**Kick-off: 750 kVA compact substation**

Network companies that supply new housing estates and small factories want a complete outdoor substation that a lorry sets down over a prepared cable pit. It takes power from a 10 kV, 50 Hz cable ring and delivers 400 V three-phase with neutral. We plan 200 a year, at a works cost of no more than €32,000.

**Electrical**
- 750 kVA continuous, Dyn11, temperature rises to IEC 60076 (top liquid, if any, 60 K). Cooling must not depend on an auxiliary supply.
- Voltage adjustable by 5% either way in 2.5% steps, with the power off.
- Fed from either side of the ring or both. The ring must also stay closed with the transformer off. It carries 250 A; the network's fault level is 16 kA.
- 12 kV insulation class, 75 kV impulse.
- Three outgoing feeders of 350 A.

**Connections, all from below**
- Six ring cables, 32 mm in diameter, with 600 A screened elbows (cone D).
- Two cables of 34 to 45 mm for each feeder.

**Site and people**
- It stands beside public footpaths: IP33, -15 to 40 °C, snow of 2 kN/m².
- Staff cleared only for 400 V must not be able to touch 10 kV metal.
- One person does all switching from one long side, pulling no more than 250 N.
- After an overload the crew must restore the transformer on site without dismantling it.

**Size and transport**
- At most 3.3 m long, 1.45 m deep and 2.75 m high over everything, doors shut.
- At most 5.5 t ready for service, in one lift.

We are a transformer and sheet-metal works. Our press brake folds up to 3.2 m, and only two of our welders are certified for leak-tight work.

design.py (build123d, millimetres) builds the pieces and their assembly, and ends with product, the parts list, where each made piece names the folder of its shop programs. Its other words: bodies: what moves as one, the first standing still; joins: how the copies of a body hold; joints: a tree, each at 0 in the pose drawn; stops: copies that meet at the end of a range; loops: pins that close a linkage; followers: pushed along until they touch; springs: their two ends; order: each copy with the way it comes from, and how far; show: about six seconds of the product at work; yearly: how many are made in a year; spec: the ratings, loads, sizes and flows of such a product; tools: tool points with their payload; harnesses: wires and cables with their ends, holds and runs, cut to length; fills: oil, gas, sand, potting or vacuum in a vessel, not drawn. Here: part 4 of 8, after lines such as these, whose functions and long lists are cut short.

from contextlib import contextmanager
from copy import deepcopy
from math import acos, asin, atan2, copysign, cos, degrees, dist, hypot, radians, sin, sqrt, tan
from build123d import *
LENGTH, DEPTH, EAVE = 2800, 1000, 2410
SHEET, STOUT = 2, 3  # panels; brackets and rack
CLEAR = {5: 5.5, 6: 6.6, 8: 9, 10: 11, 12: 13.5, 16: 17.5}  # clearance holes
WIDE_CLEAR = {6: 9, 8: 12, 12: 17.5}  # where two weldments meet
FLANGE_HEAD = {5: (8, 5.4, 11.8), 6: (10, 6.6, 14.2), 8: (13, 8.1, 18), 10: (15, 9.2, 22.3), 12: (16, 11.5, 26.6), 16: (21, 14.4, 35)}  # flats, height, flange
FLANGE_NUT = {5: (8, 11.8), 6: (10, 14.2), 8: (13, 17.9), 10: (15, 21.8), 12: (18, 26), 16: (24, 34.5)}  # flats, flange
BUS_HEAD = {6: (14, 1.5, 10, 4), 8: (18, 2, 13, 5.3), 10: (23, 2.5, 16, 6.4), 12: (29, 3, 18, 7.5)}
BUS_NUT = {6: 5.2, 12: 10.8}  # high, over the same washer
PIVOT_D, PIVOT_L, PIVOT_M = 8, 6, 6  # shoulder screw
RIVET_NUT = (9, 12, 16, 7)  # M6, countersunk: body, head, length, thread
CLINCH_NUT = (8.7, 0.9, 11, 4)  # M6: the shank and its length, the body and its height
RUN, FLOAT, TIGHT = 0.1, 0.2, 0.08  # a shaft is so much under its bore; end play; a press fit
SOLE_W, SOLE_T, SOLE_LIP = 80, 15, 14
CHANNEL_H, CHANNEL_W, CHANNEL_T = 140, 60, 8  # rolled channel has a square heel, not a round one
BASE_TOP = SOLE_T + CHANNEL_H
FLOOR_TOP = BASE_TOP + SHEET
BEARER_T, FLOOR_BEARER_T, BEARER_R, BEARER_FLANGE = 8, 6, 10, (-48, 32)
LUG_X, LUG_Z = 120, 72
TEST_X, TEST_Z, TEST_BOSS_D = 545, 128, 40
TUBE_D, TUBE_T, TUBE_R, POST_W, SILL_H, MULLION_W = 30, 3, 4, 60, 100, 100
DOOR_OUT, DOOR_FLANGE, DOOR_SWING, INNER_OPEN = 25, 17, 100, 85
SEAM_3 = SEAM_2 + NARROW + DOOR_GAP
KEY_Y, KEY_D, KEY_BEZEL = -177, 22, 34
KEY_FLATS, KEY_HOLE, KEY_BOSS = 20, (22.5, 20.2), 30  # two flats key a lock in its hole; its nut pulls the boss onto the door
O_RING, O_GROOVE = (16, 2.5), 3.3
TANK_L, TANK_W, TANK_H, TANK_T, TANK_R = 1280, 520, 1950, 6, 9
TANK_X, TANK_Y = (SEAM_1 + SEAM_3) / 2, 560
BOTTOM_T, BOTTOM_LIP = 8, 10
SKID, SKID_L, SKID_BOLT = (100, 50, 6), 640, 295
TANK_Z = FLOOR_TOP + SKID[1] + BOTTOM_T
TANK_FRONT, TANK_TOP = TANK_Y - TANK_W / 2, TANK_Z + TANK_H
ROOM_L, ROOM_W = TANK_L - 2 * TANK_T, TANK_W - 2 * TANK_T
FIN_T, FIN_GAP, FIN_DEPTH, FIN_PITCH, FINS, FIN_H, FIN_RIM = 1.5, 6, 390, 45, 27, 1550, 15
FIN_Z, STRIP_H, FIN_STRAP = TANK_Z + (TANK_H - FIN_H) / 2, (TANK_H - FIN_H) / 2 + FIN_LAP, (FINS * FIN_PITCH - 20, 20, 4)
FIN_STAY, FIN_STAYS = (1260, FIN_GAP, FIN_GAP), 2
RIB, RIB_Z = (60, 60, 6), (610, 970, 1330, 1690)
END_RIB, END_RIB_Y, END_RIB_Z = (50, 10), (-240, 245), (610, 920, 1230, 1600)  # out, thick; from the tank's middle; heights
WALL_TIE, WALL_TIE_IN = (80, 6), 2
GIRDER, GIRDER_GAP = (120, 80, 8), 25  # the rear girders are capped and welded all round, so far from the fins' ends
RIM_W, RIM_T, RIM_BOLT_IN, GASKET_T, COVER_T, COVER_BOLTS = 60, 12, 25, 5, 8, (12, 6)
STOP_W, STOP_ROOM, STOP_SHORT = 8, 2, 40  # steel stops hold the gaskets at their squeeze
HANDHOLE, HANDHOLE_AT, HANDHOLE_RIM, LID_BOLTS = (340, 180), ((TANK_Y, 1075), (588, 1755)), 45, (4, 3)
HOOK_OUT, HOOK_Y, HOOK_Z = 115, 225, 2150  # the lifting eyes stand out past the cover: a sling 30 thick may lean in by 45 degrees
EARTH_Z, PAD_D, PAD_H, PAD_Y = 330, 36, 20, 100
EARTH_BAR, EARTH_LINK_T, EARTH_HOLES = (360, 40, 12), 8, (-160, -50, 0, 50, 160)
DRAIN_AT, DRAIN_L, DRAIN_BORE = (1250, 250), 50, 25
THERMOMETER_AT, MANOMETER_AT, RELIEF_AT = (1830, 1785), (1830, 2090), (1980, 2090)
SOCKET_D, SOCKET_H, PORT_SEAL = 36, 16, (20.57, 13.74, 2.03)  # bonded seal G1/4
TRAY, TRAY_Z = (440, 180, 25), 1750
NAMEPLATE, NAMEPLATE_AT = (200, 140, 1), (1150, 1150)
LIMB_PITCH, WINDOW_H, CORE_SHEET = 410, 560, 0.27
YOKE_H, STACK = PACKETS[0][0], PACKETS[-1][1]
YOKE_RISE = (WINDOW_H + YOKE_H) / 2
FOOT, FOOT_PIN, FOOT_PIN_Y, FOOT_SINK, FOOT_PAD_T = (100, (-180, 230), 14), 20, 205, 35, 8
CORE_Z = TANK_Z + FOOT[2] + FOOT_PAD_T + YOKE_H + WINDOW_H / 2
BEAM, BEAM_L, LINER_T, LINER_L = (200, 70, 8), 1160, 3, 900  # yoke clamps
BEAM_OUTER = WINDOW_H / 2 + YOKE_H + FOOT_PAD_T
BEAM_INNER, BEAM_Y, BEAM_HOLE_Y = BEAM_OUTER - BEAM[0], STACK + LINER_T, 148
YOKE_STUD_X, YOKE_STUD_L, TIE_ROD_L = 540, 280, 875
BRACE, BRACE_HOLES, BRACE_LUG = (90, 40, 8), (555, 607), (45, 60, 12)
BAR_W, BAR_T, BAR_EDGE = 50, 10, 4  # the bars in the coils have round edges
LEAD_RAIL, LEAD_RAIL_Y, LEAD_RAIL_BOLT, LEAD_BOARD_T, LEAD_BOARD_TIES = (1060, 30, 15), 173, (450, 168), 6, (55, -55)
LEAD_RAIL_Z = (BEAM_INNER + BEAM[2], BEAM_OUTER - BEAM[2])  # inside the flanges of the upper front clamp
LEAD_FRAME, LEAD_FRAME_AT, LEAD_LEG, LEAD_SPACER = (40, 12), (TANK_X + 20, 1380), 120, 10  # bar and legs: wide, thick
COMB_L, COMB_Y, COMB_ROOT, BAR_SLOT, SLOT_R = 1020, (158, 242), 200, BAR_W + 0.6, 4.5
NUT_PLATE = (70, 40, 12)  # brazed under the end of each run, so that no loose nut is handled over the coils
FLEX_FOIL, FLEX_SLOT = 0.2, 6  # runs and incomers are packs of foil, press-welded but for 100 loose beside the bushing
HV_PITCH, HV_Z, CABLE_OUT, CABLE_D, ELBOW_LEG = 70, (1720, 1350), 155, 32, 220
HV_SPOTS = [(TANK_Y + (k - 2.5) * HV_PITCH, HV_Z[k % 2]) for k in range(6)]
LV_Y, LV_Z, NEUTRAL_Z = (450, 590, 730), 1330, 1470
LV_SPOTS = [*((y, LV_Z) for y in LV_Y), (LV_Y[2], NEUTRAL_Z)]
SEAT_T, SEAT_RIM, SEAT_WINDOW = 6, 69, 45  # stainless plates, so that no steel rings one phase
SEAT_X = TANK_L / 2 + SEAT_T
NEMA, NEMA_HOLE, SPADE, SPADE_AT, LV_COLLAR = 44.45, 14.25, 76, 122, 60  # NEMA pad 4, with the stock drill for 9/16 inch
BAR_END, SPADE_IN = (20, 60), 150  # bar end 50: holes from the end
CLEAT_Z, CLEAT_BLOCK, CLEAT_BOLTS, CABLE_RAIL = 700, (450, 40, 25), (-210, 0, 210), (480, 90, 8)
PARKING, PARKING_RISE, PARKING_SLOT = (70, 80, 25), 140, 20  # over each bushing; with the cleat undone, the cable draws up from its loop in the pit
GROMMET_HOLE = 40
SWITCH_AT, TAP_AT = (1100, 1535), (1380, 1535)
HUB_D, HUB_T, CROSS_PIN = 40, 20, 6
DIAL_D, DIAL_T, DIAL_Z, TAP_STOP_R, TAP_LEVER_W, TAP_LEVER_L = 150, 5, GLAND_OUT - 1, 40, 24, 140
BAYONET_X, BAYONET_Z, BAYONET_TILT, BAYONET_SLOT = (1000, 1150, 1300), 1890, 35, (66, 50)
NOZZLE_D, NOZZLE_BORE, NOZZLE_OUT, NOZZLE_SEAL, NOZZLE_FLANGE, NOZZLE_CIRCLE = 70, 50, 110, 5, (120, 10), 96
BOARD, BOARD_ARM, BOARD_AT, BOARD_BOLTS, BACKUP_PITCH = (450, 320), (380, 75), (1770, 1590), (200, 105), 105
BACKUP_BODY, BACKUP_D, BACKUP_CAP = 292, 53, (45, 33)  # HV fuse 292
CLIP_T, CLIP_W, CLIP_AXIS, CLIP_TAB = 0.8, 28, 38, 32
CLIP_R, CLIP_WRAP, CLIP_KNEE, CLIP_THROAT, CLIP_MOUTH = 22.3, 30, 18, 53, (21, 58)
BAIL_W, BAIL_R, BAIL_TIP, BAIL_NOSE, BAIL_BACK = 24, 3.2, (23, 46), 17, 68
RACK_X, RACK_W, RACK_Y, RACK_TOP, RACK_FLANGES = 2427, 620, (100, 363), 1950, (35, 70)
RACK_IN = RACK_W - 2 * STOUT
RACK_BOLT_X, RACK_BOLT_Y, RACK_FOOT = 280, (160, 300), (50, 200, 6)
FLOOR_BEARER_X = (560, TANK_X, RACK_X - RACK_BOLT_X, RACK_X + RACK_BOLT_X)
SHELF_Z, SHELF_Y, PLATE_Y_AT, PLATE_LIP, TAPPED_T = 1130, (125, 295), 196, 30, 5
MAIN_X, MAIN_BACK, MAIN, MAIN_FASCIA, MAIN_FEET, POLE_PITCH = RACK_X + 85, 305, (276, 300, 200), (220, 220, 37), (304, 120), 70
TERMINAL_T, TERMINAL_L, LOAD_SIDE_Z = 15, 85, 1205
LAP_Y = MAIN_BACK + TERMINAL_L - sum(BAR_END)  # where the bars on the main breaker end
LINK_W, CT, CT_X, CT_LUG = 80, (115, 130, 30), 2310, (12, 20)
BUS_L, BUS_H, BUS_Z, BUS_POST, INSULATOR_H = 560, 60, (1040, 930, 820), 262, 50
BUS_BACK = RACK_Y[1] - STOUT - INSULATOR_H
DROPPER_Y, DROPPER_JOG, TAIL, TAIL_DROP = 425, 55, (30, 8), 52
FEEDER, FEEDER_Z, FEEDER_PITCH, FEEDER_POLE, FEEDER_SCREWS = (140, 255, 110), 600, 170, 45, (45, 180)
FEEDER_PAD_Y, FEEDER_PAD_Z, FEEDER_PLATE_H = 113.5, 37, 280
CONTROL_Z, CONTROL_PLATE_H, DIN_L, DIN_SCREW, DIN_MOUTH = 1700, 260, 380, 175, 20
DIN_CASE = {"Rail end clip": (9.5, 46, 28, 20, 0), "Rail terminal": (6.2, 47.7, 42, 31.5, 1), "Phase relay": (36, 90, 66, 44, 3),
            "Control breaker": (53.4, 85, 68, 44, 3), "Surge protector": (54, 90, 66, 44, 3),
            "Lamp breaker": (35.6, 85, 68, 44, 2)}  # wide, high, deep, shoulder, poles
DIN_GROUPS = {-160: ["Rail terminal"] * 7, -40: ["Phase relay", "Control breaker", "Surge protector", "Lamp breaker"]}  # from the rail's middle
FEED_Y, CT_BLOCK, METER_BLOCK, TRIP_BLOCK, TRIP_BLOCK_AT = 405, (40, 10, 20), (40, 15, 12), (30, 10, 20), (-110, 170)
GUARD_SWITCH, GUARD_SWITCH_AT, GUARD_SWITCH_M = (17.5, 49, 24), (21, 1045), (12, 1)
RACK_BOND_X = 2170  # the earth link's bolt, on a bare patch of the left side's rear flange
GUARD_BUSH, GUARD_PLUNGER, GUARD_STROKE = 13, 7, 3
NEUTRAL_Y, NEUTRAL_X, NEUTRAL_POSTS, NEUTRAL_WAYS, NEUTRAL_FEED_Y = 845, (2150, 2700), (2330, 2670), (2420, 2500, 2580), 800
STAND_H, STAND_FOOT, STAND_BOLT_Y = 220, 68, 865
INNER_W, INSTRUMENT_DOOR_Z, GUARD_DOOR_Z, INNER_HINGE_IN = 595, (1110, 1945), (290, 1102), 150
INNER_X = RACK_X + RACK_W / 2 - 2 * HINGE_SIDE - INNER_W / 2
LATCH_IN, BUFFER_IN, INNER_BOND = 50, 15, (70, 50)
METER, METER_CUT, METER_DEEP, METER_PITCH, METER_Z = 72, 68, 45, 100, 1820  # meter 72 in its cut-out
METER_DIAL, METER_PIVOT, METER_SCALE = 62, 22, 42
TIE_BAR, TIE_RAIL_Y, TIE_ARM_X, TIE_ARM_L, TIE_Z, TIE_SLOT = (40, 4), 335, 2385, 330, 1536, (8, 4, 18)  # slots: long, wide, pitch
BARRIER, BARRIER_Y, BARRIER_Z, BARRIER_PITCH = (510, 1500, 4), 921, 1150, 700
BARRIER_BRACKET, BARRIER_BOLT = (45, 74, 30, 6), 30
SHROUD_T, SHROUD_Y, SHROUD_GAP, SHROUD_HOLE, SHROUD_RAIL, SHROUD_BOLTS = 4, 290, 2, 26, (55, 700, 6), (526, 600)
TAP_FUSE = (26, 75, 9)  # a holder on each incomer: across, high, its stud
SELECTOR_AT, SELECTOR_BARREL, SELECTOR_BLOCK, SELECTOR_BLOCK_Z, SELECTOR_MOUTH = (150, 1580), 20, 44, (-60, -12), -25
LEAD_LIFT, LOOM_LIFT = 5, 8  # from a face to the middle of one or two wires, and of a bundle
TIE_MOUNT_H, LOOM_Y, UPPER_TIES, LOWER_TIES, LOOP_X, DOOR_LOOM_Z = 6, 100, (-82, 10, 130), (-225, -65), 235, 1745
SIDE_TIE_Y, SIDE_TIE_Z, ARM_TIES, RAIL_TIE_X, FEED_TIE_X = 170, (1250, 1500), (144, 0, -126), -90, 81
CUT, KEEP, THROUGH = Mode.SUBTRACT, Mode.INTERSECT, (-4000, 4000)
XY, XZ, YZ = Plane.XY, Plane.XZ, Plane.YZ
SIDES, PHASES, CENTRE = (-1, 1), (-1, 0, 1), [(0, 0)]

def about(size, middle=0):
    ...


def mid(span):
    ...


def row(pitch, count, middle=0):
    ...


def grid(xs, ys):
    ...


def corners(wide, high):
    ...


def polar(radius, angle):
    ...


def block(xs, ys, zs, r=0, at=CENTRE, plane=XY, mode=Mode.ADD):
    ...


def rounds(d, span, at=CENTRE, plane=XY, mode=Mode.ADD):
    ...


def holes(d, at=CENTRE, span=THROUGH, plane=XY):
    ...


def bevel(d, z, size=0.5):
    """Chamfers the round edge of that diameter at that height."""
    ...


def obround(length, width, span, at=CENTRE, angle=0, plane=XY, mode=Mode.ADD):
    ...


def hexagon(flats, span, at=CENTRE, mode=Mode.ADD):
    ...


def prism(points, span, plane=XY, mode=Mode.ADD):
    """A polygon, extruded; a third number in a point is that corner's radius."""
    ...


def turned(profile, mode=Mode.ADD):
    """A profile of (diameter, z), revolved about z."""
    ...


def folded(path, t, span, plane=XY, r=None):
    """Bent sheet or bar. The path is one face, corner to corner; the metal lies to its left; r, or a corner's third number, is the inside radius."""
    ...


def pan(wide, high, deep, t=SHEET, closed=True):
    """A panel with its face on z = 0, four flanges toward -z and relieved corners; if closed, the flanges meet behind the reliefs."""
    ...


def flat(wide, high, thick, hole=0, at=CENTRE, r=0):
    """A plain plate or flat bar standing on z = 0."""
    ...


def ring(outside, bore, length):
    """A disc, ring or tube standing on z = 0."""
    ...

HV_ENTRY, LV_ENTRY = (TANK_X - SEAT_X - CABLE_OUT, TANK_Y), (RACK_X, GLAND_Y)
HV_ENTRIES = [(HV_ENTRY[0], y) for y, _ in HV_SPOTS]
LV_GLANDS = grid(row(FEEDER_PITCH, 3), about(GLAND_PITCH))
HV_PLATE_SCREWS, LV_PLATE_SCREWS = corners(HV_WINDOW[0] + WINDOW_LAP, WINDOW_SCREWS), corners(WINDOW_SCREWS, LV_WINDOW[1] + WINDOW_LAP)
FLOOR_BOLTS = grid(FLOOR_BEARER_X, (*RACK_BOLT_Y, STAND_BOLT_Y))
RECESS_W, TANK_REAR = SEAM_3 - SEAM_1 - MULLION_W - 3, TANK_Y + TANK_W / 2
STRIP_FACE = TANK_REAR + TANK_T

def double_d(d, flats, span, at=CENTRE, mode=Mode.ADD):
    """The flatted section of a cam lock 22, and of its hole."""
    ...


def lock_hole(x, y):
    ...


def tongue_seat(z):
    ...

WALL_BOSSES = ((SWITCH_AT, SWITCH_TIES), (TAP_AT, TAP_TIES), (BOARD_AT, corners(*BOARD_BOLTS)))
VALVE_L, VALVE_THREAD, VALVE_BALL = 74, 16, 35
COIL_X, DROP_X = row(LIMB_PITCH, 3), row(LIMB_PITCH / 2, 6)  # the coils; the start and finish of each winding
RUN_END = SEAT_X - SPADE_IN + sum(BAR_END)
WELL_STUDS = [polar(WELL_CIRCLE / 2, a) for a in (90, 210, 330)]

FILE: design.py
def make_fuse_clip():
    apex, slope = (CLIP_R + CLIP_T) / cos(radians(CLIP_WRAP)), tan(radians(CLIP_WRAP))
    knee, throat = [(apex - abs(z - CLIP_AXIS) * slope, z) for z in (CLIP_KNEE, CLIP_THROAT)]
    jaw = [(knee[0], 0), knee, (apex, CLIP_AXIS, CLIP_R), throat, CLIP_MOUTH]
    with BuildPart() as clip:  # HV clips 292: the jaws are drawn a little into the cap
        folded([(-y, *rest) for y, *rest in jaw[::-1]] + jaw, CLIP_T, about(CLIP_W), YZ, 2)
        block((0, CLIP_TAB + 12), about(24), (0, CLIP_T))
        holes(CLEAR[8], grid((0, CLIP_TAB), [0]), (0, CLIP_T))
    return clip.part


def make_fuse_bail():
    """A steel spring that shuts a clip's mouth over the fuse. Its noses are drawn a little into the throat, and squeeze the jaws on the cap."""
    leg = [(BAIL_NOSE + BAIL_BACK - CLIP_THROAT, BAIL_BACK), (BAIL_NOSE, CLIP_THROAT), BAIL_TIP]
    with BuildPart() as bail:
        folded([(-y, z) for y, z in leg[::-1]] + leg, CLIP_T, about(BAIL_W), YZ, BAIL_R)
    return bail.part


def make_backup_fuse():
    with BuildPart() as fuse:
        rounds(BACKUP_D, about(BACKUP_BODY), plane=YZ)
        rounds(BACKUP_CAP[0], about(BACKUP_BODY + 2 * BACKUP_CAP[1]), plane=YZ)
    return fuse.part


# ---------------------------------------------------------------- pieces: LV rack
def rack_side():
    (front, rear), (lip, back) = RACK_Y, RACK_FLANGES
    with BuildPart() as side:
        folded([(back, rear), (0, rear), (0, front), (lip, front)], STOUT, (FLOOR_TOP, RACK_TOP))
        holes(CLEAR[10], grid([RACK_W / 2 - BUS_POST], BUS_Z), (-rear, STOUT - rear), XZ)
    return side.part


def make_left_rack_side():
    with BuildPart() as side:
        add(rack_side())
        holes(GUARD_SWITCH_M[0] + 0.5, [GUARD_SWITCH_AT], (-RACK_Y[0] - STOUT, -RACK_Y[0]), XZ)
        holes(CLEAR[12], [(RACK_BOND_X - RACK_X + RACK_W / 2, EARTH_Z)], plane=XZ)
    return side.part


def make_right_rack_side():
    with BuildPart() as side:
        mirror(rack_side(), YZ)
    return side.part


def make_rack_foot():
    return flat(*RACK_FOOT, CLEAR[8], grid([RACK_BOLT_X - (RACK_IN - RACK_FOOT[0]) / 2], about(RACK_BOLT_Y[1] - RACK_BOLT_Y[0])))


def rack_plate(high, thick, hole, spots):
    """A shallow channel between the rack's sides, its face on z = 0."""
    with BuildPart() as plate:
        folded([(high / 2, -PLATE_LIP), (high / 2, 0), (-high / 2, 0), (-high / 2, -PLATE_LIP)], thick, about(RACK_IN), YZ)
        holes(hole, spots)
    return plate.part


MAIN_BOLTS = grid(about(MAIN_FEET[0], MAIN_X), about(MAIN_FEET[1], MAIN_BACK - MAIN[2] / 2))
FEEDER_X = row(FEEDER_PITCH, 3)
FEEDER_HOLES = [(x + u, v) for x in FEEDER_X for u, v in corners(*FEEDER_SCREWS)]
DIN_HOLES = grid(about(2 * DIN_SCREW), [0])


def make_breaker_shelf():
    return rack_plate(SHELF_Y[1] - SHELF_Y[0], STOUT, CLEAR[8], [(x - RACK_X, y - mid(SHELF_Y)) for x, y in MAIN_BOLTS])


def make_feeder_plate():
    return rack_plate(FEEDER_PLATE_H, TAPPED_T, 5, FEEDER_HOLES)


def make_control_plate():
    return rack_plate(CONTROL_PLATE_H, TAPPED_T, 5, DIN_HOLES)


def tie_bar(length, rows):
    long, wide, pitch = TIE_SLOT
    with BuildPart() as bar:
        block(about(length), about(TIE_BAR[0]), (0, TIE_BAR[1]))
        obround(long, wide, THROUGH, grid(row(pitch, int(length / pitch) - 1), rows), 90, mode=CUT)
    return bar.part


def make_tie_rail():
    return tie_bar(RACK_IN, [0])


def make_tie_arm():
    return tie_bar(TIE_ARM_L, [0])


BARRIER_SIDES = (SEAM_3 + MULLION_W / 2, LENGTH - POST_W)
BARRIER_BOLTS = grid(about(BARRIER_SIDES[1] - BARRIER_SIDES[0] - 2 * BARRIER_BOLT), row(BARRIER_PITCH, 3))


def make_rear_barrier():
    """Keeps hands from the live bars when the LV rear door is open."""
    return flat(*BARRIER, CLEAR[8], BARRIER_BOLTS, 10)


def make_barrier_bracket():
    flange, leg, wide, thick = BARRIER_BRACKET
    with BuildPart() as bracket:
        folded([(0, leg), (0, -thick), (flange, -thick)], thick, about(wide), XZ)
        holes(6, [(BARRIER_BOLT, 0)])
    return bracket.part


SHROUD_Z = mid((SHELF_Z, RACK_TOP))
SUPPLY_WAY, CURRENT_WAY = (FEED_TIE_X, TIE_Z + TIE_BAR[1] + LOOM_LIFT), (min(DIN_GROUPS) + DIN_CASE["Rail end clip"][0] + 2 * DIN_CASE["Rail terminal"][0], TIE_Z - LEAD_LIFT)

def make_front_shroud():
    """Closes the rack round the main breaker: behind it the incomers stay live when the breaker is off."""
    with BuildPart() as shroud:
        block(about(RACK_IN - 2 * SHROUD_GAP), about(RACK_TOP - SHELF_Z), (0, SHROUD_T))
        block(about(MAIN[0] + 2 * SHROUD_GAP), about(2 * (MAIN[1] + SHROUD_GAP)), THROUGH, SLOT_R, [(MAIN_X - RACK_X, SHELF_Z - SHROUD_Z)], mode=CUT)
        holes(SHROUD_HOLE, [(x, z - SHROUD_Z) for x, z in (SUPPLY_WAY, CURRENT_WAY)])
        holes(WIDE_CLEAR[6], corners(*SHROUD_BOLTS))
    return shroud.part


def make_shroud_rail():
    return flat(*SHROUD_RAIL, 6, grid([(SHROUD_BOLTS[0] - RACK_IN + SHROUD_RAIL[0]) / 2], about(SHROUD_BOLTS[1])))


METER_X = row(METER_PITCH, 4)


def make_instrument_door():
    middle = mid(INSTRUMENT_DOOR_Z)
    selector = (SELECTOR_AT[0], SELECTOR_AT[1] - middle)
    with BuildPart() as door:
        pan(INNER_W, INSTRUMENT_DOOR_Z[1] - INSTRUMENT_DOOR_Z[0], DOOR_FLANGE)
        lock_hole(LATCH_IN - INNER_W / 2, 0)
        block(about(MAIN_FASCIA[0] + 6), about(MAIN_FASCIA[1] + 6), THROUGH, 2, [(MAIN_X - INNER_X, SHELF_Z + MAIN[1] / 2 - middle)], mode=CUT)
        block(about(METER_CUT), about(METER_CUT), THROUGH, at=grid(METER_X, [METER_Z - middle]), mode=CUT)
        holes(KEY_D + 0.5, [selector])  # 22 mm hole
    return door.part


def make_guard_door():
    with BuildPart() as door:
        pan(INNER_W, GUARD_DOOR_Z[1] - GUARD_DOOR_Z[0], DOOR_FLANGE)
        lock_hole(LATCH_IN - INNER_W / 2, 0)
        block(about(40), about(90), THROUGH, 3, grid(row(FEEDER_PITCH, 3, RACK_X - INNER_X), [FEEDER_Z - mid(GUARD_DOOR_Z)]), mode=CUT)
    return door.part


SPADE_X = TANK_X + SEAT_X + SPADE_AT


def incomer(phase):
    """A flexible L from a bushing's spade, which is the origin, to the main breaker's upper terminal."""
    x, y, half = MAIN_X + phase * POLE_PITCH - SPADE_X, LAP_Y - LV_Y[phase + 1], LINK_W / 2
    left, right = about(BAR_W, x)
    with BuildPart() as bar:
        prism([(-half, half), (-half, -half), (left, -half, BAR_T), (left, y), (right, y), (right, half, BAR_T)], (0, BAR_T))
        obround(NEMA_HOLE + FLEX_SLOT, NEMA_HOLE, THROUGH, corners(NEMA, NEMA), mode=CUT)
        obround(CLEAR[12] + FLEX_SLOT, CLEAR[12], THROUGH, [(x, y + v) for v in BAR_END], 90, mode=CUT)
        holes(6, [(x, y + FEED_Y - LAP_Y)])
    return bar.part


def make_incomer_a():
    return incomer(-1)


def make_incomer_b():
    return incomer(0)


def make_incomer_c():
    return incomer(1)


def dropper(z):
    """From under the main breaker's lower terminal, down behind the busbars, to the one at z."""
    jog = z + DROPPER_JOG
    with BuildPart() as bar:
        path = [(BUS_BACK + BAR_T, z - BUS_H / 2), (BUS_BACK + BAR_T, jog), (DROPPER_Y, jog), (DROPPER_Y, LOAD_SIDE_Z), (LAP_Y, LOAD_SIDE_Z)]
        folded(path, BAR_T, about(BAR_W), YZ)
        holes(CLEAR[12], [(0, LAP_Y + v) for v in BAR_END], (LOAD_SIDE_Z - BAR_T, LOAD_SIDE_Z))
        holes(CLEAR[12], [(0, z)], plane=XZ)
    return bar.part


def make_dropper_a():
    return dropper(BUS_Z[0])


def make_dropper_b():
    return dropper(BUS_Z[1])


def make_dropper_c():
    return dropper(BUS_Z[2])


def busbar(phase):
    with BuildPart() as bar:
        block(about(BUS_L), about(BUS_H), (0, BAR_T))
        holes(CLEAR[10], grid([*about(2 * BUS_POST), *row(FEEDER_PITCH, 3, phase * FEEDER_POLE)], [0]))
        holes(CLEAR[12], [(MAIN_X - RACK_X + phase * POLE_PITCH, 0)])
    return bar.part


def make_busbar_a():
    return busbar(-1)


def make_busbar_b():
    return busbar(0)


def make_busbar_c():
    return busbar(1)


def tail(z):
    """From the front of the busbar at z, forward and down to a feeder breaker's pad."""
    face, pad, pad_z = BUS_BACK - BAR_T, PLATE_Y_AT - FEEDER_PAD_Z, FEEDER_Z + FEEDER_PAD_Y
    with BuildPart() as bar:
        folded([(pad, pad_z - 13), (pad, z - TAIL_DROP), (face, z - TAIL_DROP), (face, z + BUS_H / 2)], TAIL[1], about(TAIL[0]), YZ)
        holes(CLEAR[10], grid([0], (z, pad_z)), plane=XZ)
    return bar.part


def make_tail_a():
    return tail(BUS_Z[0])


def make_tail_b():
    return tail(BUS_Z[1])


def make_tail_c():
    return tail(BUS_Z[2])


def make_neutral_dropper():
    top = NEUTRAL_Z + 1.5 * BAR_T
    with BuildPart() as bar:
        folded([(NEUTRAL_Y, EARTH_Z - BAR_W / 2), (NEUTRAL_Y, top), (LV_Y[2] - LINK_W / 2, top)], BAR_T, about(LINK_W), YZ)
        holes(NEMA_HOLE, grid(about(NEMA), about(NEMA, LV_Y[2])))
        holes(6, [(0, NEUTRAL_FEED_Y)])
        holes(CLEAR[12], grid(about(NEMA), [EARTH_Z]), plane=XZ)
    return bar.part


LINK_BOLT_X, EARTH_FACE_X = NEUTRAL_X[0] + BAR_END[0], TANK_X + TANK_L / 2 + PAD_H + EARTH_BAR[2]


def make_neutral_bar():
    with BuildPart() as bar:
        block([x - RACK_X for x in NEUTRAL_X], about(BAR_W), (-BAR_T, 0))
        holes(CLEAR[10], [(x - RACK_X, 0) for x in NEUTRAL_POSTS])
        holes(CLEAR[12], [(x - RACK_X, 0) for x in (LINK_BOLT_X, *about(NEMA, SPADE_X), *NEUTRAL_WAYS)])
    return bar.part


def make_neutral_stand():
    """An angle whose upright face is y = 0."""
    with BuildPart() as stand:
        folded([(STOUT - STAND_FOOT, 0), (STOUT, 0), (STOUT, STAND_H)], STOUT, about(2 * RACK_BOLT_X + 30), YZ)
        holes(CLEAR[8], grid(about(2 * RACK_BOLT_X), [STAND_BOLT_Y - NEUTRAL_Y - BAR_T - INSULATOR_H]))
        holes(CLEAR[10], [(x - RACK_X, EARTH_Z - FLOOR_TOP) for x in NEUTRAL_POSTS], plane=XZ)
    return stand.part


def make_earth_link():
    """The one bond of neutral to earth; its origin is the corner between the two bars."""
    x, y = LINK_BOLT_X - EARTH_FACE_X, TANK_Y + EARTH_HOLES[-1] - NEUTRAL_Y
    with BuildPart() as link:
        folded([(x + 16, 0), (0, 0), (0, y - BAR_END[0])], EARTH_LINK_T, about(EARTH_BAR[1]))
        holes(CLEAR[12], [(x, 0)], plane=XZ)
        holes(CLEAR[12], [(y, 0)], plane=YZ)
    return link.part


def make_rack_link():
    """Earths the rack with 320 mm2, which bear 24 kA for 3 s; its origin is the corner between the earth bar and the rack's flange."""
    x, y = RACK_BOND_X - EARTH_FACE_X, TANK_Y + EARTH_HOLES[0] - RACK_Y[1]
    with BuildPart() as link:
        folded([(0, y + BAR_END[0]), (0, 0), (x + BAR_END[0], 0)], EARTH_LINK_T, about(EARTH_BAR[1]))
        holes(WIDE_CLEAR[12], [(x, 0)], plane=XZ)
        holes(WIDE_CLEAR[12], [(y, 0)], plane=YZ)
    return link.part


# ---------------------------------------------------------------- bought LV units
def make_main_breaker():
    """Its origin is the middle of the lower rear edge."""
    wide, high, deep = MAIN
    face = deep + MAIN_FASCIA[2]
    with BuildPart() as case:
        block(about(wide), (0, high), (0, deep))
        block(about(MAIN_FEET[0] + 24), (0, 5), (20, deep - 20))
        holes(CLEAR[8], grid(about(MAIN_FEET[0]), about(MAIN_FEET[1], deep / 2)), plane=XZ)
        block(about(MAIN_FASCIA[0]), about(MAIN_FASCIA[1], high / 2), (deep, face), 6)
        block((-95, -45), (70, 230), (face - 2, face), 3, mode=CUT)  # trip unit
        block((70, 90), (70, 240), (face - 12, face), 3, mode=CUT)  # charging lever
        block((73, 87), (75, 235), (face - 12, face - 1), 3)
        rounds(26, (face, face + 3), grid((-10, 35), [200]))  # off and on
        block(about(30), about(16), (face - 2, face), at=grid((-10, 35), [145]), mode=CUT)  # flags
        block(about(50), (high - 6, high), (30, 130), at=grid(row(POLE_PITCH, 3), [0]), mode=CUT)  # arc chutes
        block(about(TRIP_BLOCK[0], TRIP_BLOCK_AT[0]), (high, high + TRIP_BLOCK[1]), about(TRIP_BLOCK[2], TRIP_BLOCK_AT[1]))  # terminals of the undervoltage release
    return case.part


TERMINAL_HOLES = [(0, TERMINAL_L - v) for v in BAR_END]


def make_main_terminal():
    with BuildPart() as terminal:  # bar end 50
        block(about(BAR_W), (0, TERMINAL_L), (0, TERMINAL_T))
        holes(12, TERMINAL_HOLES)
    return terminal.part


FEEDER_PADS = grid(row(FEEDER_POLE, 3), about(2 * FEEDER_PAD_Y))


def make_feeder_breaker():
    with BuildPart() as case:
        block(about(FEEDER[0]), about(FEEDER[1]), (0, FEEDER[2]))
        block(about(31.5), about(28.2), (FEEDER_PAD_Z - 4, FEEDER[2]), at=FEEDER_PADS, mode=CUT)
        holes(11, FEEDER_PADS, (FEEDER_PAD_Z - 18, FEEDER_PAD_Z))
        holes(5.4, corners(*FEEDER_SCREWS))
        block(about(22), about(26), (FEEDER[2], FEEDER[2] + 22), 3)
    return case.part


def make_feeder_pads():
    with BuildPart() as pads:
        block(about(30), about(28), (FEEDER_PAD_Z - 4, FEEDER_PAD_Z), at=FEEDER_PADS)
        holes(10, FEEDER_PADS)
    return pads.part


CT_SCREW_Z = CT[2] + 6


def make_current_transformer():
    with BuildPart() as case:
        block(about(CT[0]), about(CT[1]), (0, CT[2]), 12)
        block(about(CT_BLOCK[0]), (CT[1] / 2, CT[1] / 2 + CT_BLOCK[1]), about(CT_BLOCK[2], CT[2] / 2))  # secondary terminals
        block(about(LINK_W + 0.5), about(BAR_T + 0.5), THROUGH, mode=CUT)  # CT window
        for side in SIDES:  # lugs for the two screws that bear on the bar
            block(about(12), [side * y for y in CT_LUG], about(12, CT_SCREW_Z))
        holes(5, [(0, CT_SCREW_Z)], plane=XZ)
    return case.part


def make_tap_fuse():
    across, high, stem = TAP_FUSE
    with BuildPart() as holder:
        rounds(6, (-stem, 0))
        hexagon(22, (0, 12))
        rounds(across, (12, high))
        bevel(across, high, 2)
    return holder.part


def make_bus_insulator():
    with BuildPart() as post:
        rounds(40, (0, INSULATOR_H))
        hexagon(44, about(20, INSULATOR_H / 2))
        for z in (0, INSULATOR_H):
            holes(10, span=about(35, z))
    return post.part


def make_din_rail():
    with BuildPart() as rail:  # DIN rail 35 x 7.5
        block(about(DIN_L), about(27), (0, 7.5))
        block(about(DIN_L), about(35), (6.5, 7.5))
        block(THROUGH, about(25), (1, 8), mode=CUT)
        holes(5.3, DIN_HOLES)
    return rail.part


def make_din_device(piece):
    wide, high, deep, shoulder, ways = DIN_CASE[piece]
    with BuildPart() as case:  # DIN foot; z = 0 is the rail's face
        block(about(wide), about(high), (-5.5, shoulder))
        block(about(wide), about(min(45, 0.7 * high)), (0, deep))
        if piece.endswith("breaker"):  # the toggle, up
            block(about(wide - 6), (4, 12), (deep, deep + 8), 2)
        block(THROUGH, about(32), (-5.5, 0), mode=CUT)
        block(THROUGH, about(35.2), (-1.2, 0), mode=CUT)
        for side in SIDES if ways else ():
            poles, mouth = row(wide / ways, ways), min(7, wide - 2)
            holes(mouth, grid(poles, [DIN_MOUTH]), about(16, side * high / 2), XZ)
            holes(mouth, grid(poles, [side * (high / 2 - 10)]), (shoulder - 5, deep))
    return case.part


METER_MOUTH = (0, -METER_BLOCK[1], -METER_DEEP - METER_BLOCK[2] / 2)


def make_panel_meter():
    with BuildPart() as meter:
        block(about(METER), about(METER), (0, 6), 2)
        block(about(METER_DIAL), about(METER_DIAL), (4, 6), mode=CUT)
        pivot = Vector(METER_PIVOT, -METER_PIVOT)
        rounds(10, (4, 5.5), [pivot])
        obround(METER_SCALE, 1.5, (4, 5), [pivot + Vector(polar(METER_SCALE / 2, 125))], 125)
        with Locations(pivot + Vector(0, 0, 4)), PolarLocations(METER_SCALE + 4, 7, 90, 90, endpoint=True):
            Box(5, 1, 1, mode=CUT)
        block(about(METER_CUT - 0.6), about(METER_CUT - 0.6), (-METER_DEEP, 0))
        block(about(METER_CUT + 1), about(20), (-SHEET - 6, -SHEET))  # spring catches
        block(about(METER_BLOCK[0]), (METER_MOUTH[1], 0), about(METER_BLOCK[2], METER_MOUTH[2]))  # shrouded terminals
    return meter.part


def make_guard_switch():
    wide, high, deep = GUARD_SWITCH
    with BuildPart() as switch:
        block(about(wide), about(high), (-STOUT - deep, -STOUT), 2)
        rounds(GUARD_SWITCH_M[0], (-STOUT, GUARD_BUSH))
        holes(GUARD_PLUNGER + RUN, span=(0, GUARD_BUSH))
    return switch.part


def make_guard_plunger():
    """Drawn as the shut door holds it in."""
    with BuildPart() as plunger:
        rounds(GUARD_PLUNGER, (GUARD_STROKE, DOOR_OUT - SHEET))
        bevel(GUARD_PLUNGER, DOOR_OUT - SHEET, 1)
    return plunger.part


def make_selector_switch():
    with BuildPart() as body:
        block(about(48), about(48), (0, 5), 3)
        rounds(KEY_D, (-SELECTOR_BARREL, 0))  # 22 mm device
        holes(8.1, span=(-10, 5))
    return body.part


def make_selector_block():
    with BuildPart() as contacts:
        block(about(SELECTOR_BLOCK), about(SELECTOR_BLOCK), SELECTOR_BLOCK_Z, 4)
        holes(KEY_D, span=(-SELECTOR_BARREL, 0))
    return contacts.part


def make_selector_knob():
    with BuildPart() as knob:
        rounds(8, (-10, 5))
        rounds(29, (5, 9))
        obround(34, 8, (9, 22), angle=90)
    return knob.part


def make_latch_body():
    with BuildPart() as body:
        rounds(28, (0, 4))
        double_d(KEY_D, KEY_FLATS, (-DOOR_OUT - STOUT + RUN, 0))
        holes(15.1)
    return body.part


def make_latch_knob():
    back = -DOOR_OUT - STOUT
    with BuildPart() as knob:
        rounds(15, (back, 4))
        rounds(24, (4, 8))
        obround(40, 8, (8, 24), angle=90)
        tongue_seat(back)
    return knob.part


def make_door_buffer():
    return ring(16, 0, DOOR_OUT - SHEET)


def make_tie_mount():
    with BuildPart() as mount:
        block(about(28), about(28), (0, 2), 3)
        block(about(10), about(10), (0, TIE_MOUNT_H))
        block(THROUGH, about(5.5), (2, TIE_MOUNT_H - 2), mode=CUT)
    return mount.part


def make_cable_gland():
    with BuildPart() as gland:
        rounds(63, (-15, 0))
        hexagon(68, (0, 32))
        turned([(0, 32), (65, 32), (62, 42), (48, 50), (0, 50)])
        holes(45, span=(-15, 44))  # a blank closes it until the feeder is laid
    return gland.part


def make_gland_nut():
    with BuildPart() as nut:
        hexagon(75, (0, 10))
        holes(63)
    return nut.part


def make_grommet():
    with BuildPart() as grommet:
        turned([(CABLE_D, 3), (48, 3), (48, 0), (GROMMET_HOLE, 0), (GROMMET_HOLE, -SHEET), (43, -SHEET), (38, -SHEET - 5), (CABLE_D, -SHEET - 5)])
    return grommet.part


# ---------------------------------------------------------------- bought fasteners
def make_flange_bolt(d, length):
    flats, high, flange = FLANGE_HEAD[d]
    with BuildPart() as bolt:
        hexagon(flats, (0, high))
        rounds(flange, (0, 0.2 * d))
        rounds(d, (-length, 0))
    return bolt.part


def make_flange_nut(d):
    flats, flange = FLANGE_NUT[d]
    with BuildPart() as nut:
        hexagon(flats, (0, d))
        rounds(flange, (0, 0.2 * d))
        holes(d)
    return nut.part


def make_plain_nut(d, flats, high):
    with BuildPart() as nut:
        hexagon(flats, (0, high))
        holes(d)
    return nut.part


def make_rivet_nut():
    body, head, length, thread = RIVET_NUT
    with BuildPart() as nut:  # the collar that setting folds behind the wall is left out
        turned([(7, 0), (head, 0), (body, (body - head) / 2), (body, -length), (6, -length), (6, thread - length), (7, thread - length)])
    return nut.part


def make_clinch_nut():
    shank, long, body, high = CLINCH_NUT
    with BuildPart() as nut:
        rounds(shank, (-long, 0))
        rounds(body, (0, high))
        holes(6)
    return nut.part


def make_bus_bolt(d, length):
    """A hexagon bolt with a captive conical washer, drawn pressed flat."""
    washer, thick, flats, high = BUS_HEAD[d]
    with BuildPart() as bolt:
        rounds(washer, (0, thick))
        hexagon(flats, (thick, thick + high))
        rounds(d, (thick - length, 0))
    return bolt.part


def make_bus_nut(d):
    """A hexagon nut with a captive conical washer, drawn pressed flat."""
    washer, thick, flats, _ = BUS_HEAD[d]
    with BuildPart() as nut:
        rounds(washer, (0, thick))
        hexagon(flats, (thick, thick + BUS_NUT[d]))
        holes(d)
        holes(CLEAR[d], span=(0, thick))
    return nut.part


def make_socket_screw(d, length, head, high, key):
    with BuildPart() as screw:
        if high:
            rounds(head, (0, high))
            fillet(screw.edges().group_by(Axis.Z)[-1], (head - d) ** 2 / 10)
        rounds(d, (-length, 0))
        hexagon(key, (high - 0.4 * d, high), mode=CUT)
    return screw.part


def make_shoulder_screw():
    with BuildPart() as screw:
        rounds(PIVOT_M, (-9, 0))
        rounds(PIVOT_D, (0, PIVOT_L))
        rounds(13, (PIVOT_L, PIVOT_L + 4))
        hexagon(4, (PIVOT_L + 1, PIVOT_L + 4), mode=CUT)
    return screw.part


def make_pin(d, length):
    with BuildPart() as pin:
        rounds(d, (0, length))
        chamfer(pin.edges().group_by(Axis.Z)[-1], 0.1 * d)
    return pin.part


def make_earth_stud():
    with BuildPart() as stud:
        turned([(0, 0), (7.5, 0), (7.5, 1), (6, 1), (6, 15.4), (4.8, 16), (0, 16)])
    return stud.part


def make_threaded_rod(d, length):
    with BuildPart() as rod:
        rounds(d, (-length, 0))
    return rod.part


def make_o_ring():
    with BuildPart() as seal:
        Torus(sum(O_RING) / 2, O_RING[1] / 2)
    return seal.part


# ---------------------------------------------------------------- layout: what is noted for each copy
PLACES, BODIES, JOINS, ORDER = {}, {"frame": []}, [], []
JOINTS, STOPS, LOOPS, SPRINGS, FOLLOWERS = [], [], [], [], []
UP, DOWN, FRONT, REAR, LEFT, RIGHT = (0, 0, 1), (0, 0, -1), (0, -1, 0), (0, 1, 0), (-1, 0, 0), (1, 0, 0)
OVER, STANDING, LYING = Rot(0, 180, 0), Rot(-90, 0, 0), Rot(0, 0, 90)  # on an upright face: z turned in; z turned up; x turned up


def facing(way, x, y, z):
    """A place on an upright face that looks along way."""
    return Plane((x, y, z), Vector(UP).cross(Vector(way)), way).location


def point(place, x=0, y=0, z=0):
    return [round(v, 3) for v in (place * Pos(x, y, z)).position]


def along(place, x=0, y=0, z=1):
    return [round(v, 6) for v in (place * Pos(x, y, z)).position - place.position]


def spread(place, spots, z=0, turn=Location()):
    return [place * Pos(x, y, z) * turn for x, y in spots]


def join(kind, firsts, seconds):
    JOINS.extend([a, b, kind] for a in firsts for b in seconds)


def join_pairs(kind, firsts, seconds):
    JOINS.extend([a, b, kind] for a, b in zip(firsts, seconds, strict=True))


def put(piece, *places, way=UP, travel=60, then=None, body=None, how=None, **joins):
    """Notes copies of a piece with their step, body and joins.

    They leave their place along way, in the first copy's own axes, and by the move then; how="with" adds them to the last step.
    """
    have = PLACES.setdefault(piece, [])
    names = [f"{piece}-{len(have) + k + 1}" for k in range(len(places))]
    have.extend(places)
    if how == "with":
        ORDER[-1]["put"] += names
    elif then:
        ORDER.append({"put": list(names), "path": [along(places[0], *(travel * v for v in way)), list(then)], **(how or {})})
    else:
        ORDER.append({"put": list(names), **(how or {"from": along(places[0], *way), "travel": travel})})
    if body:
        BODIES.setdefault(body, []).extend(names)
    for kind, others in joins.items():
        join(kind, names, others)
    return names


@contextmanager
def group(name, *path, **more):
    """What is put inside is built aside, and leaves its place along path."""
    start = len(ORDER)
    yield
    ORDER[start:] = [{"group": name, "steps": ORDER[start:]}, {"put": ["@" + name], "path": [list(move) for move in path], **more}]


def bolts(d, length, places, grip=None, washer=False, body=None, **way_in):
    """Bolts that bear at places, with nuts if a grip is given; joints that carry current have conical washers."""
    names = put(f"{'Bus bolt' if washer else 'Bolt'} M{d}x{length}", *places, **{"travel": length + 2, "body": body, **way_in})
    if grip:
        nuts(d, [p * Pos(0, 0, -grip) * OVER for p in places], body)
    return names


def nuts(d, places, body=None):
    return put(f"Nut M{d}", *places, travel=2 * d + 8, body=body)


def cross_pins(length, places, body, holders):
    """Pins along x through places."""
    pins = put(f"Pin {CROSS_PIN}x{length}", *[p * Rot(0, 90, 0) * Pos(0, 0, -length / 2) for p in places], way=DOWN, travel=length + 5, body=body)
    join_pairs("press", pins, holders)
    return pins


def joint(name, kind, on, place, axis, span=None, stops=(), **more):
    """The body that moves has the joint's name; stops are the pairs that meet at the two ends."""
    JOINTS.append({"name": name, "type": kind, "on": on, "moves": name, "at": point(place), "axis": along(place, *axis),
                   **({"range": list(span)} if span else {}), **more})
    STOPS.extend({"joint": name, "at": at, "between": pair} for at, pair in zip(span or (), stops) if pair)


def spring(piece, place, length, fixed, moving):
    names = put(piece, place, body=fixed, travel=length + 25)
    SPRINGS.append({"copy": names[0], "from": [fixed, point(place)], "to": [moving, point(place, z=length)]})
    return names


# ---------------------------------------------------------------- layout: base
MIDDLE = Pos(LENGTH / 2, DEPTH / 2, 0)
LONG_SIDES = [MIDDLE * Rot(0, 0, a) * Pos(0, -DEPTH / 2, 0) for a in (0, 180)]
ENDS = [MIDDLE * Rot(0, 0, a) * Pos(0, -LENGTH / 2, 0) for a in (-90, 90)]
SKID_X = about(2 * LIMB_PITCH, TANK_X)
SKID_BOLT_Y = about(2 * SKID_BOLT, TANK_Y)
HV_PLATE, LV_PLATE = Pos(*HV_ENTRY, FLOOR_TOP), Pos(*LV_ENTRY, FLOOR_TOP)


def lay_base():
    web, sole = Pos(0, 0, SOLE_T + CHANNEL_H / 2), Pos(0, SOLE_W / 2 - SOLE_LIP, 0)
    with group("base", (0, 0, 200)):
        front = put("Long channel", LONG_SIDES[0] * web)
        bearers = put("Floor bearer", *[Pos(x, DEPTH / 2, BASE_TOP) for x in FLOOR_BEARER_X], way=REAR, weld=front)
        for x in SKID_X:
            bearers += put("Tank bearer", Pos(x, DEPTH / 2, BASE_TOP), way=REAR, weld=front)
            put("Weld nut M16", *[Pos(x, y, BASE_TOP - BEARER_T) * OVER for y in SKID_BOLT_Y], weld=bearers[-1:])
        rear = put("Long channel", LONG_SIDES[1] * web, way=FRONT, weld=bearers)
        ends = [put("End channel", side * web, way=FRONT, travel=80, weld=front + rear) for side in ENDS]
        for piece, sides, channels in (("Long sole", LONG_SIDES, (front, rear)), ("End sole", ENDS, ends)):
            for side, above in zip(sides, channels):
                put(piece, side * sole, way=FRONT, travel=100, weld=above)
        for way, y, side in ((FRONT, 0, front), (REAR, DEPTH, rear)):
            put("Lifting lug", *[facing(way, x, y, LUG_Z) for x in (LUG_X, LENGTH - LUG_X)], weld=side)
        put("Earth test boss", facing(FRONT, TEST_X, 0, TEST_Z), weld=front)
    for piece, entry, screws in (("HV floor", HV_PLATE, HV_PLATE_SCREWS), ("LV floor", LV_PLATE, LV_PLATE_SCREWS)):
        with group(piece, (0, 0, 100)):
            plate = put(piece, Pos(TANK_X, TANK_Y, BASE_TOP))
            put("Clinch nut", *spread(entry, screws, -SHEET, OVER), press=plate)
    with group("HV gland plate", (0, 0, 100)):
        half = put("HV gland plate", HV_PLATE)
        put("Grommet", *spread(Pos(), HV_ENTRIES, FLOOR_TOP + SHEET), snap=half)
        put("HV gland plate", HV_PLATE * Rot(0, 0, 180), way=RIGHT)
    with group("LV gland plate", (0, 0, 100)):
        put("LV gland plate", LV_PLATE)
        put("Cable gland", *spread(LV_PLATE, LV_GLANDS, 0, OVER))
        put("Gland nut", *spread(LV_PLATE, LV_GLANDS, STOUT))
    bolts(6, 12, spread(HV_PLATE, HV_PLATE_SCREWS, SHEET) + spread(LV_PLATE, LV_PLATE_SCREWS, STOUT))
    bolts(8, 16, spread(Pos(), [spot for spot in FLOOR_BOLTS if spot[0] < TANK_X], FLOOR_TOP))


# ---------------------------------------------------------------- layout: tank
TANK = Pos(TANK_X, TANK_Y, 0)
CORE = TANK * Pos(0, 0, CORE_Z)
LIMBS = [CORE * Pos(k * LIMB_PITCH, 0, 0) for k in PHASES]
HV_WALL, LV_WALL = about(TANK_L, TANK_X)
HV_SEATS = [facing(LEFT, TANK_X - SEAT_X, y, z) for y, z in HV_SPOTS]
LV_SEATS = [facing(RIGHT, TANK_X + SEAT_X, y, z) for y, z in LV_SPOTS]
EARTH_SEATS = [facing(LEFT, HV_WALL, TANK_Y, EARTH_Z), facing(RIGHT, LV_WALL, TANK_Y, EARTH_Z)]
HANDHOLES = [facing(way, x, *at) for way, x, at in zip((LEFT, RIGHT), (HV_WALL, LV_WALL), HANDHOLE_AT)]
CLEAT_SEAT = facing(LEFT, HV_WALL, TANK_Y, CLEAT_Z)
BRACES = [CORE * Rot(0, 0, a) * Pos(0, y, BEAM_OUTER) for a in (0, 180) for y in about(2 * BEAM_HOLE_Y)]


def on_front(x, z):
    return facing(FRONT, x, TANK_FRONT, z)


SWITCH, TAP, FUSE_BOARD = on_front(*SWITCH_AT), on_front(*TAP_AT), on_front(*BOARD_AT)
DRAIN = on_front(*DRAIN_AT) * Pos(0, 0, DRAIN_L + VALVE_L / 2 - VALVE_THREAD)
SOCKETS = [on_front(*at) for at in (THERMOMETER_AT, MANOMETER_AT, RELIEF_AT)]
THERMOMETER, MANOMETER, RELIEF = [socket * Pos(0, 0, SOCKET_H + PORT_SEAL[2]) for socket in SOCKETS]
LEAD_BOARD = CORE * facing(FRONT, 0, -LEAD_RAIL_Y - LEAD_RAIL[1] / 2, mid(LEAD_RAIL_Z))
LEAD_WALL = on_front(*LEAD_FRAME_AT) * Pos(0, 0, -TANK_T) * OVER
LEAD_STUDS = spread(LEAD_WALL, grid(COIL_X, [0]))
BAYONETS = [on_front(x, BAYONET_Z) * Rot(-BAYONET_TILT, 0, 0) for x in BAYONET_X]

def lay_tank():
    bottom = put("Tank bottom", TANK * Pos(0, 0, TANK_Z - BOTTOM_T))
    put("Tank skid", *[Pos(x, TANK_Y, FLOOR_TOP) * Rot(0, 0, 90) * Rot(90, 0, 0) for x in SKID_X], way=FRONT, weld=bottom)
    shell = put("Tank shell", TANK * Pos(0, 0, TANK_Z), weld=bottom)
    for lugs in (BRACES[:2], BRACES[2:]):
        put("Brace lug", *[p * Pos((ROOM_L - BRACE_LUG[0]) / 2, 0, -BRACE_LUG[2]) for p in lugs], way=LEFT, weld=shell)
    put("Locating pin", *spread(Pos(), grid(SKID_X, [TANK_Y + FOOT_PIN_Y]), TANK_Z), weld=bottom)
    for at, spots in WALL_BOSSES:
        put("Wall boss", *spread(on_front(*at), spots), way=DOWN, weld=shell)
    put("Weld stud M10", *LEAD_STUDS, weld=shell)
    glands = put("Shaft gland", SWITCH, TAP, solder=shell)
    put("Tap dial", TAP * Pos(0, 0, DIAL_Z), solder=glands[1:])
    nozzles = put("Fuse nozzle", *BAYONETS, weld=shell)
    join_pairs("weld", put("Nozzle flange", *[place * Pos(0, 0, NOZZLE_OUT) for place in BAYONETS]), nozzles)
    put("Gauge socket", *SOCKETS, weld=shell)
    put("Drain nipple", on_front(*DRAIN_AT), weld=shell)
    put("Tank stiffener", *[Pos(TANK_X, TANK_FRONT - RIB[1], z) for z in RIB_Z], way=FRONT, weld=shell)
    put("Drip tray", Pos(BAYONET_X[1], TANK_FRONT - TRAY[1] / 2, TRAY_Z) * OVER, way=FRONT, weld=shell)
    for kind, seats in (("HV", HV_SEATS[4::-2]), ("HV", HV_SEATS[5::-2]), ("LV", LV_SEATS)):
        plate = put(f"{kind} bushing plate", seats[0], weld=shell)
        put("Weld stud M10", *[p for seat in seats for p in spread(seat, WELL_STUDS)], weld=plate)
    for seat, handhole in zip(EARTH_SEATS, HANDHOLES):
        put("Earth pad", *spread(seat, grid(about(2 * PAD_Y), [0])), weld=shell)
        put("Handhole frame", handhole, weld=shell)
    put("Parking stand", *[seat * Pos(0, PARKING_RISE, -SEAT_T) for seat in HV_SEATS], weld=shell)
    put("Cable rail", CLEAT_SEAT, weld=shell)
    for way, x, angle in ((LEFT, HV_WALL, 180), (RIGHT, LV_WALL, 0)):
        put("End rib", *[facing(way, x, TANK_Y, z) * Rot(0, 0, angle) for z in END_RIB_Z], weld=shell)
    put("Wall tie", *[facing(FRONT, TANK_X, TANK_Y + TANK_W / 2 - WALL_TIE_IN, z) for z in END_RIB_Z], way=DOWN, weld=shell)
    wall = TANK * Pos(0, TANK_W / 2 - FIN_T, FIN_Z)
    with group("fin wall", (0, 60, 0)):
        fins = put("Fin wall", wall, weld=shell)
        lines = grid(row(FIN_PITCH, FINS), row(FIN_DEPTH / (FIN_STAYS + 1), FIN_STAYS, FIN_DEPTH / 2))
        stays = [wall * facing(RIGHT, x - FIN_GAP / 2, y, FIN_H / 2) * LYING for x, y in lines]
        put("Fin stay", *stays, way=REAR, travel=FIN_DEPTH, weld=fins)  # spot welds through both flanks, 40 apart
    middle = mid((TANK_Z, TANK_TOP))
    strips = put("Tank rear strip", *[facing(REAR, TANK_X, TANK_REAR, z) for z in about(TANK_H - STRIP_H, middle)], travel=FIN_DEPTH, weld=shell + fins)
    join("weld", strips[:1], bottom)
    for k, z in enumerate(about(FIN_H - 2 * (FIN_RIM - GIRDER_GAP) + GIRDER[0], middle)):
        with group(f"rear girder {k + 1}", (0, FIN_DEPTH, 0)):
            girder = put("Rear girder", Pos(TANK_X, STRIP_FACE + GIRDER[1], z) * Rot(0, 0, 180), weld=[strips[k]])
            for way, x in ((RIGHT, HV_WALL), (LEFT, LV_WALL)):
                put("Girder cap", facing(way, x, STRIP_FACE + (GIRDER[1] - GIRDER[2]) / 2, z), way=DOWN, weld=girder + shell)
    put("Fin strap", *[wall * facing(REAR, 0, FIN_DEPTH, z) for z in about(FIN_STAY[0], FIN_H / 2)], weld=fins)
    rims = put("Long rim", *[TANK * Rot(0, 0, a) * Pos(0, (ROOM_W + RIM_W) / 2, TANK_TOP) for a in (180, 0)])
    join_pairs("weld", rims, shell + strips[1:])
    ends = put("End rim", *[TANK * Rot(0, 0, a) * Pos(0, (ROOM_L + RIM_W) / 2, TANK_TOP) for a in (90, -90)], weld=shell + rims)
    for way, x, rim in zip((REAR, FRONT), (HV_WALL, LV_WALL), ends):
        put("Tank eye", *[facing(way, x, y, HOOK_Z) for y in about(2 * HOOK_Y, TANK_Y)], way=RIGHT, weld=[*shell, rim])
    for kind, under in (("Long", rims), ("End", ends)):
        join_pairs("weld", put(f"{kind} cover stop", *[p * Pos(0, (RIM_W - STOP_W) / 2, RIM_T) for p in PLACES[f"{kind} rim"]]), under)
    put("Switch dial", SWITCH, glue=shell)
    put("Nameplate", on_front(*NAMEPLATE_AT), glue=shell)


def lay_yoke_clamps(piece, side):
    clamps = []
    for angle in (180, 0):
        face = CORE * Rot(0, 0, angle)
        liner = put("Clamp liner", face * facing(REAR, 0, STACK, side * YOKE_RISE))
        clamps += put(piece, face * Pos(0, BEAM_Y, side * mid((BEAM_INNER, BEAM_OUTER))), way=UP if side > 0 else REAR, travel=250, glue=liner)
    studs = [CORE * facing(FRONT, x, 0, side * YOKE_RISE) for x in about(2 * YOKE_STUD_X)]
    put("Yoke stud", *[p * Pos(0, 0, YOKE_STUD_L / 2) for p in studs], travel=YOKE_STUD_L + 50)
    for turn in (Location(), OVER):
        nuts(16, [p * turn * Pos(0, 0, BEAM_Y + BEAM[2]) for p in studs])
    return clamps


def lay_run(piece, y, z, lead, way_in):
    end = Pos(TANK_X + RUN_END, y, z - 1.5 * BAR_T)
    with group(f"{piece} with its nut plate", way_in):
        run = put(piece, end, solder=lead)
        put("Run nut plate", end * Pos(-mid(BAR_END), 0, -NUT_PLATE[2]), way=DOWN, solder=run)
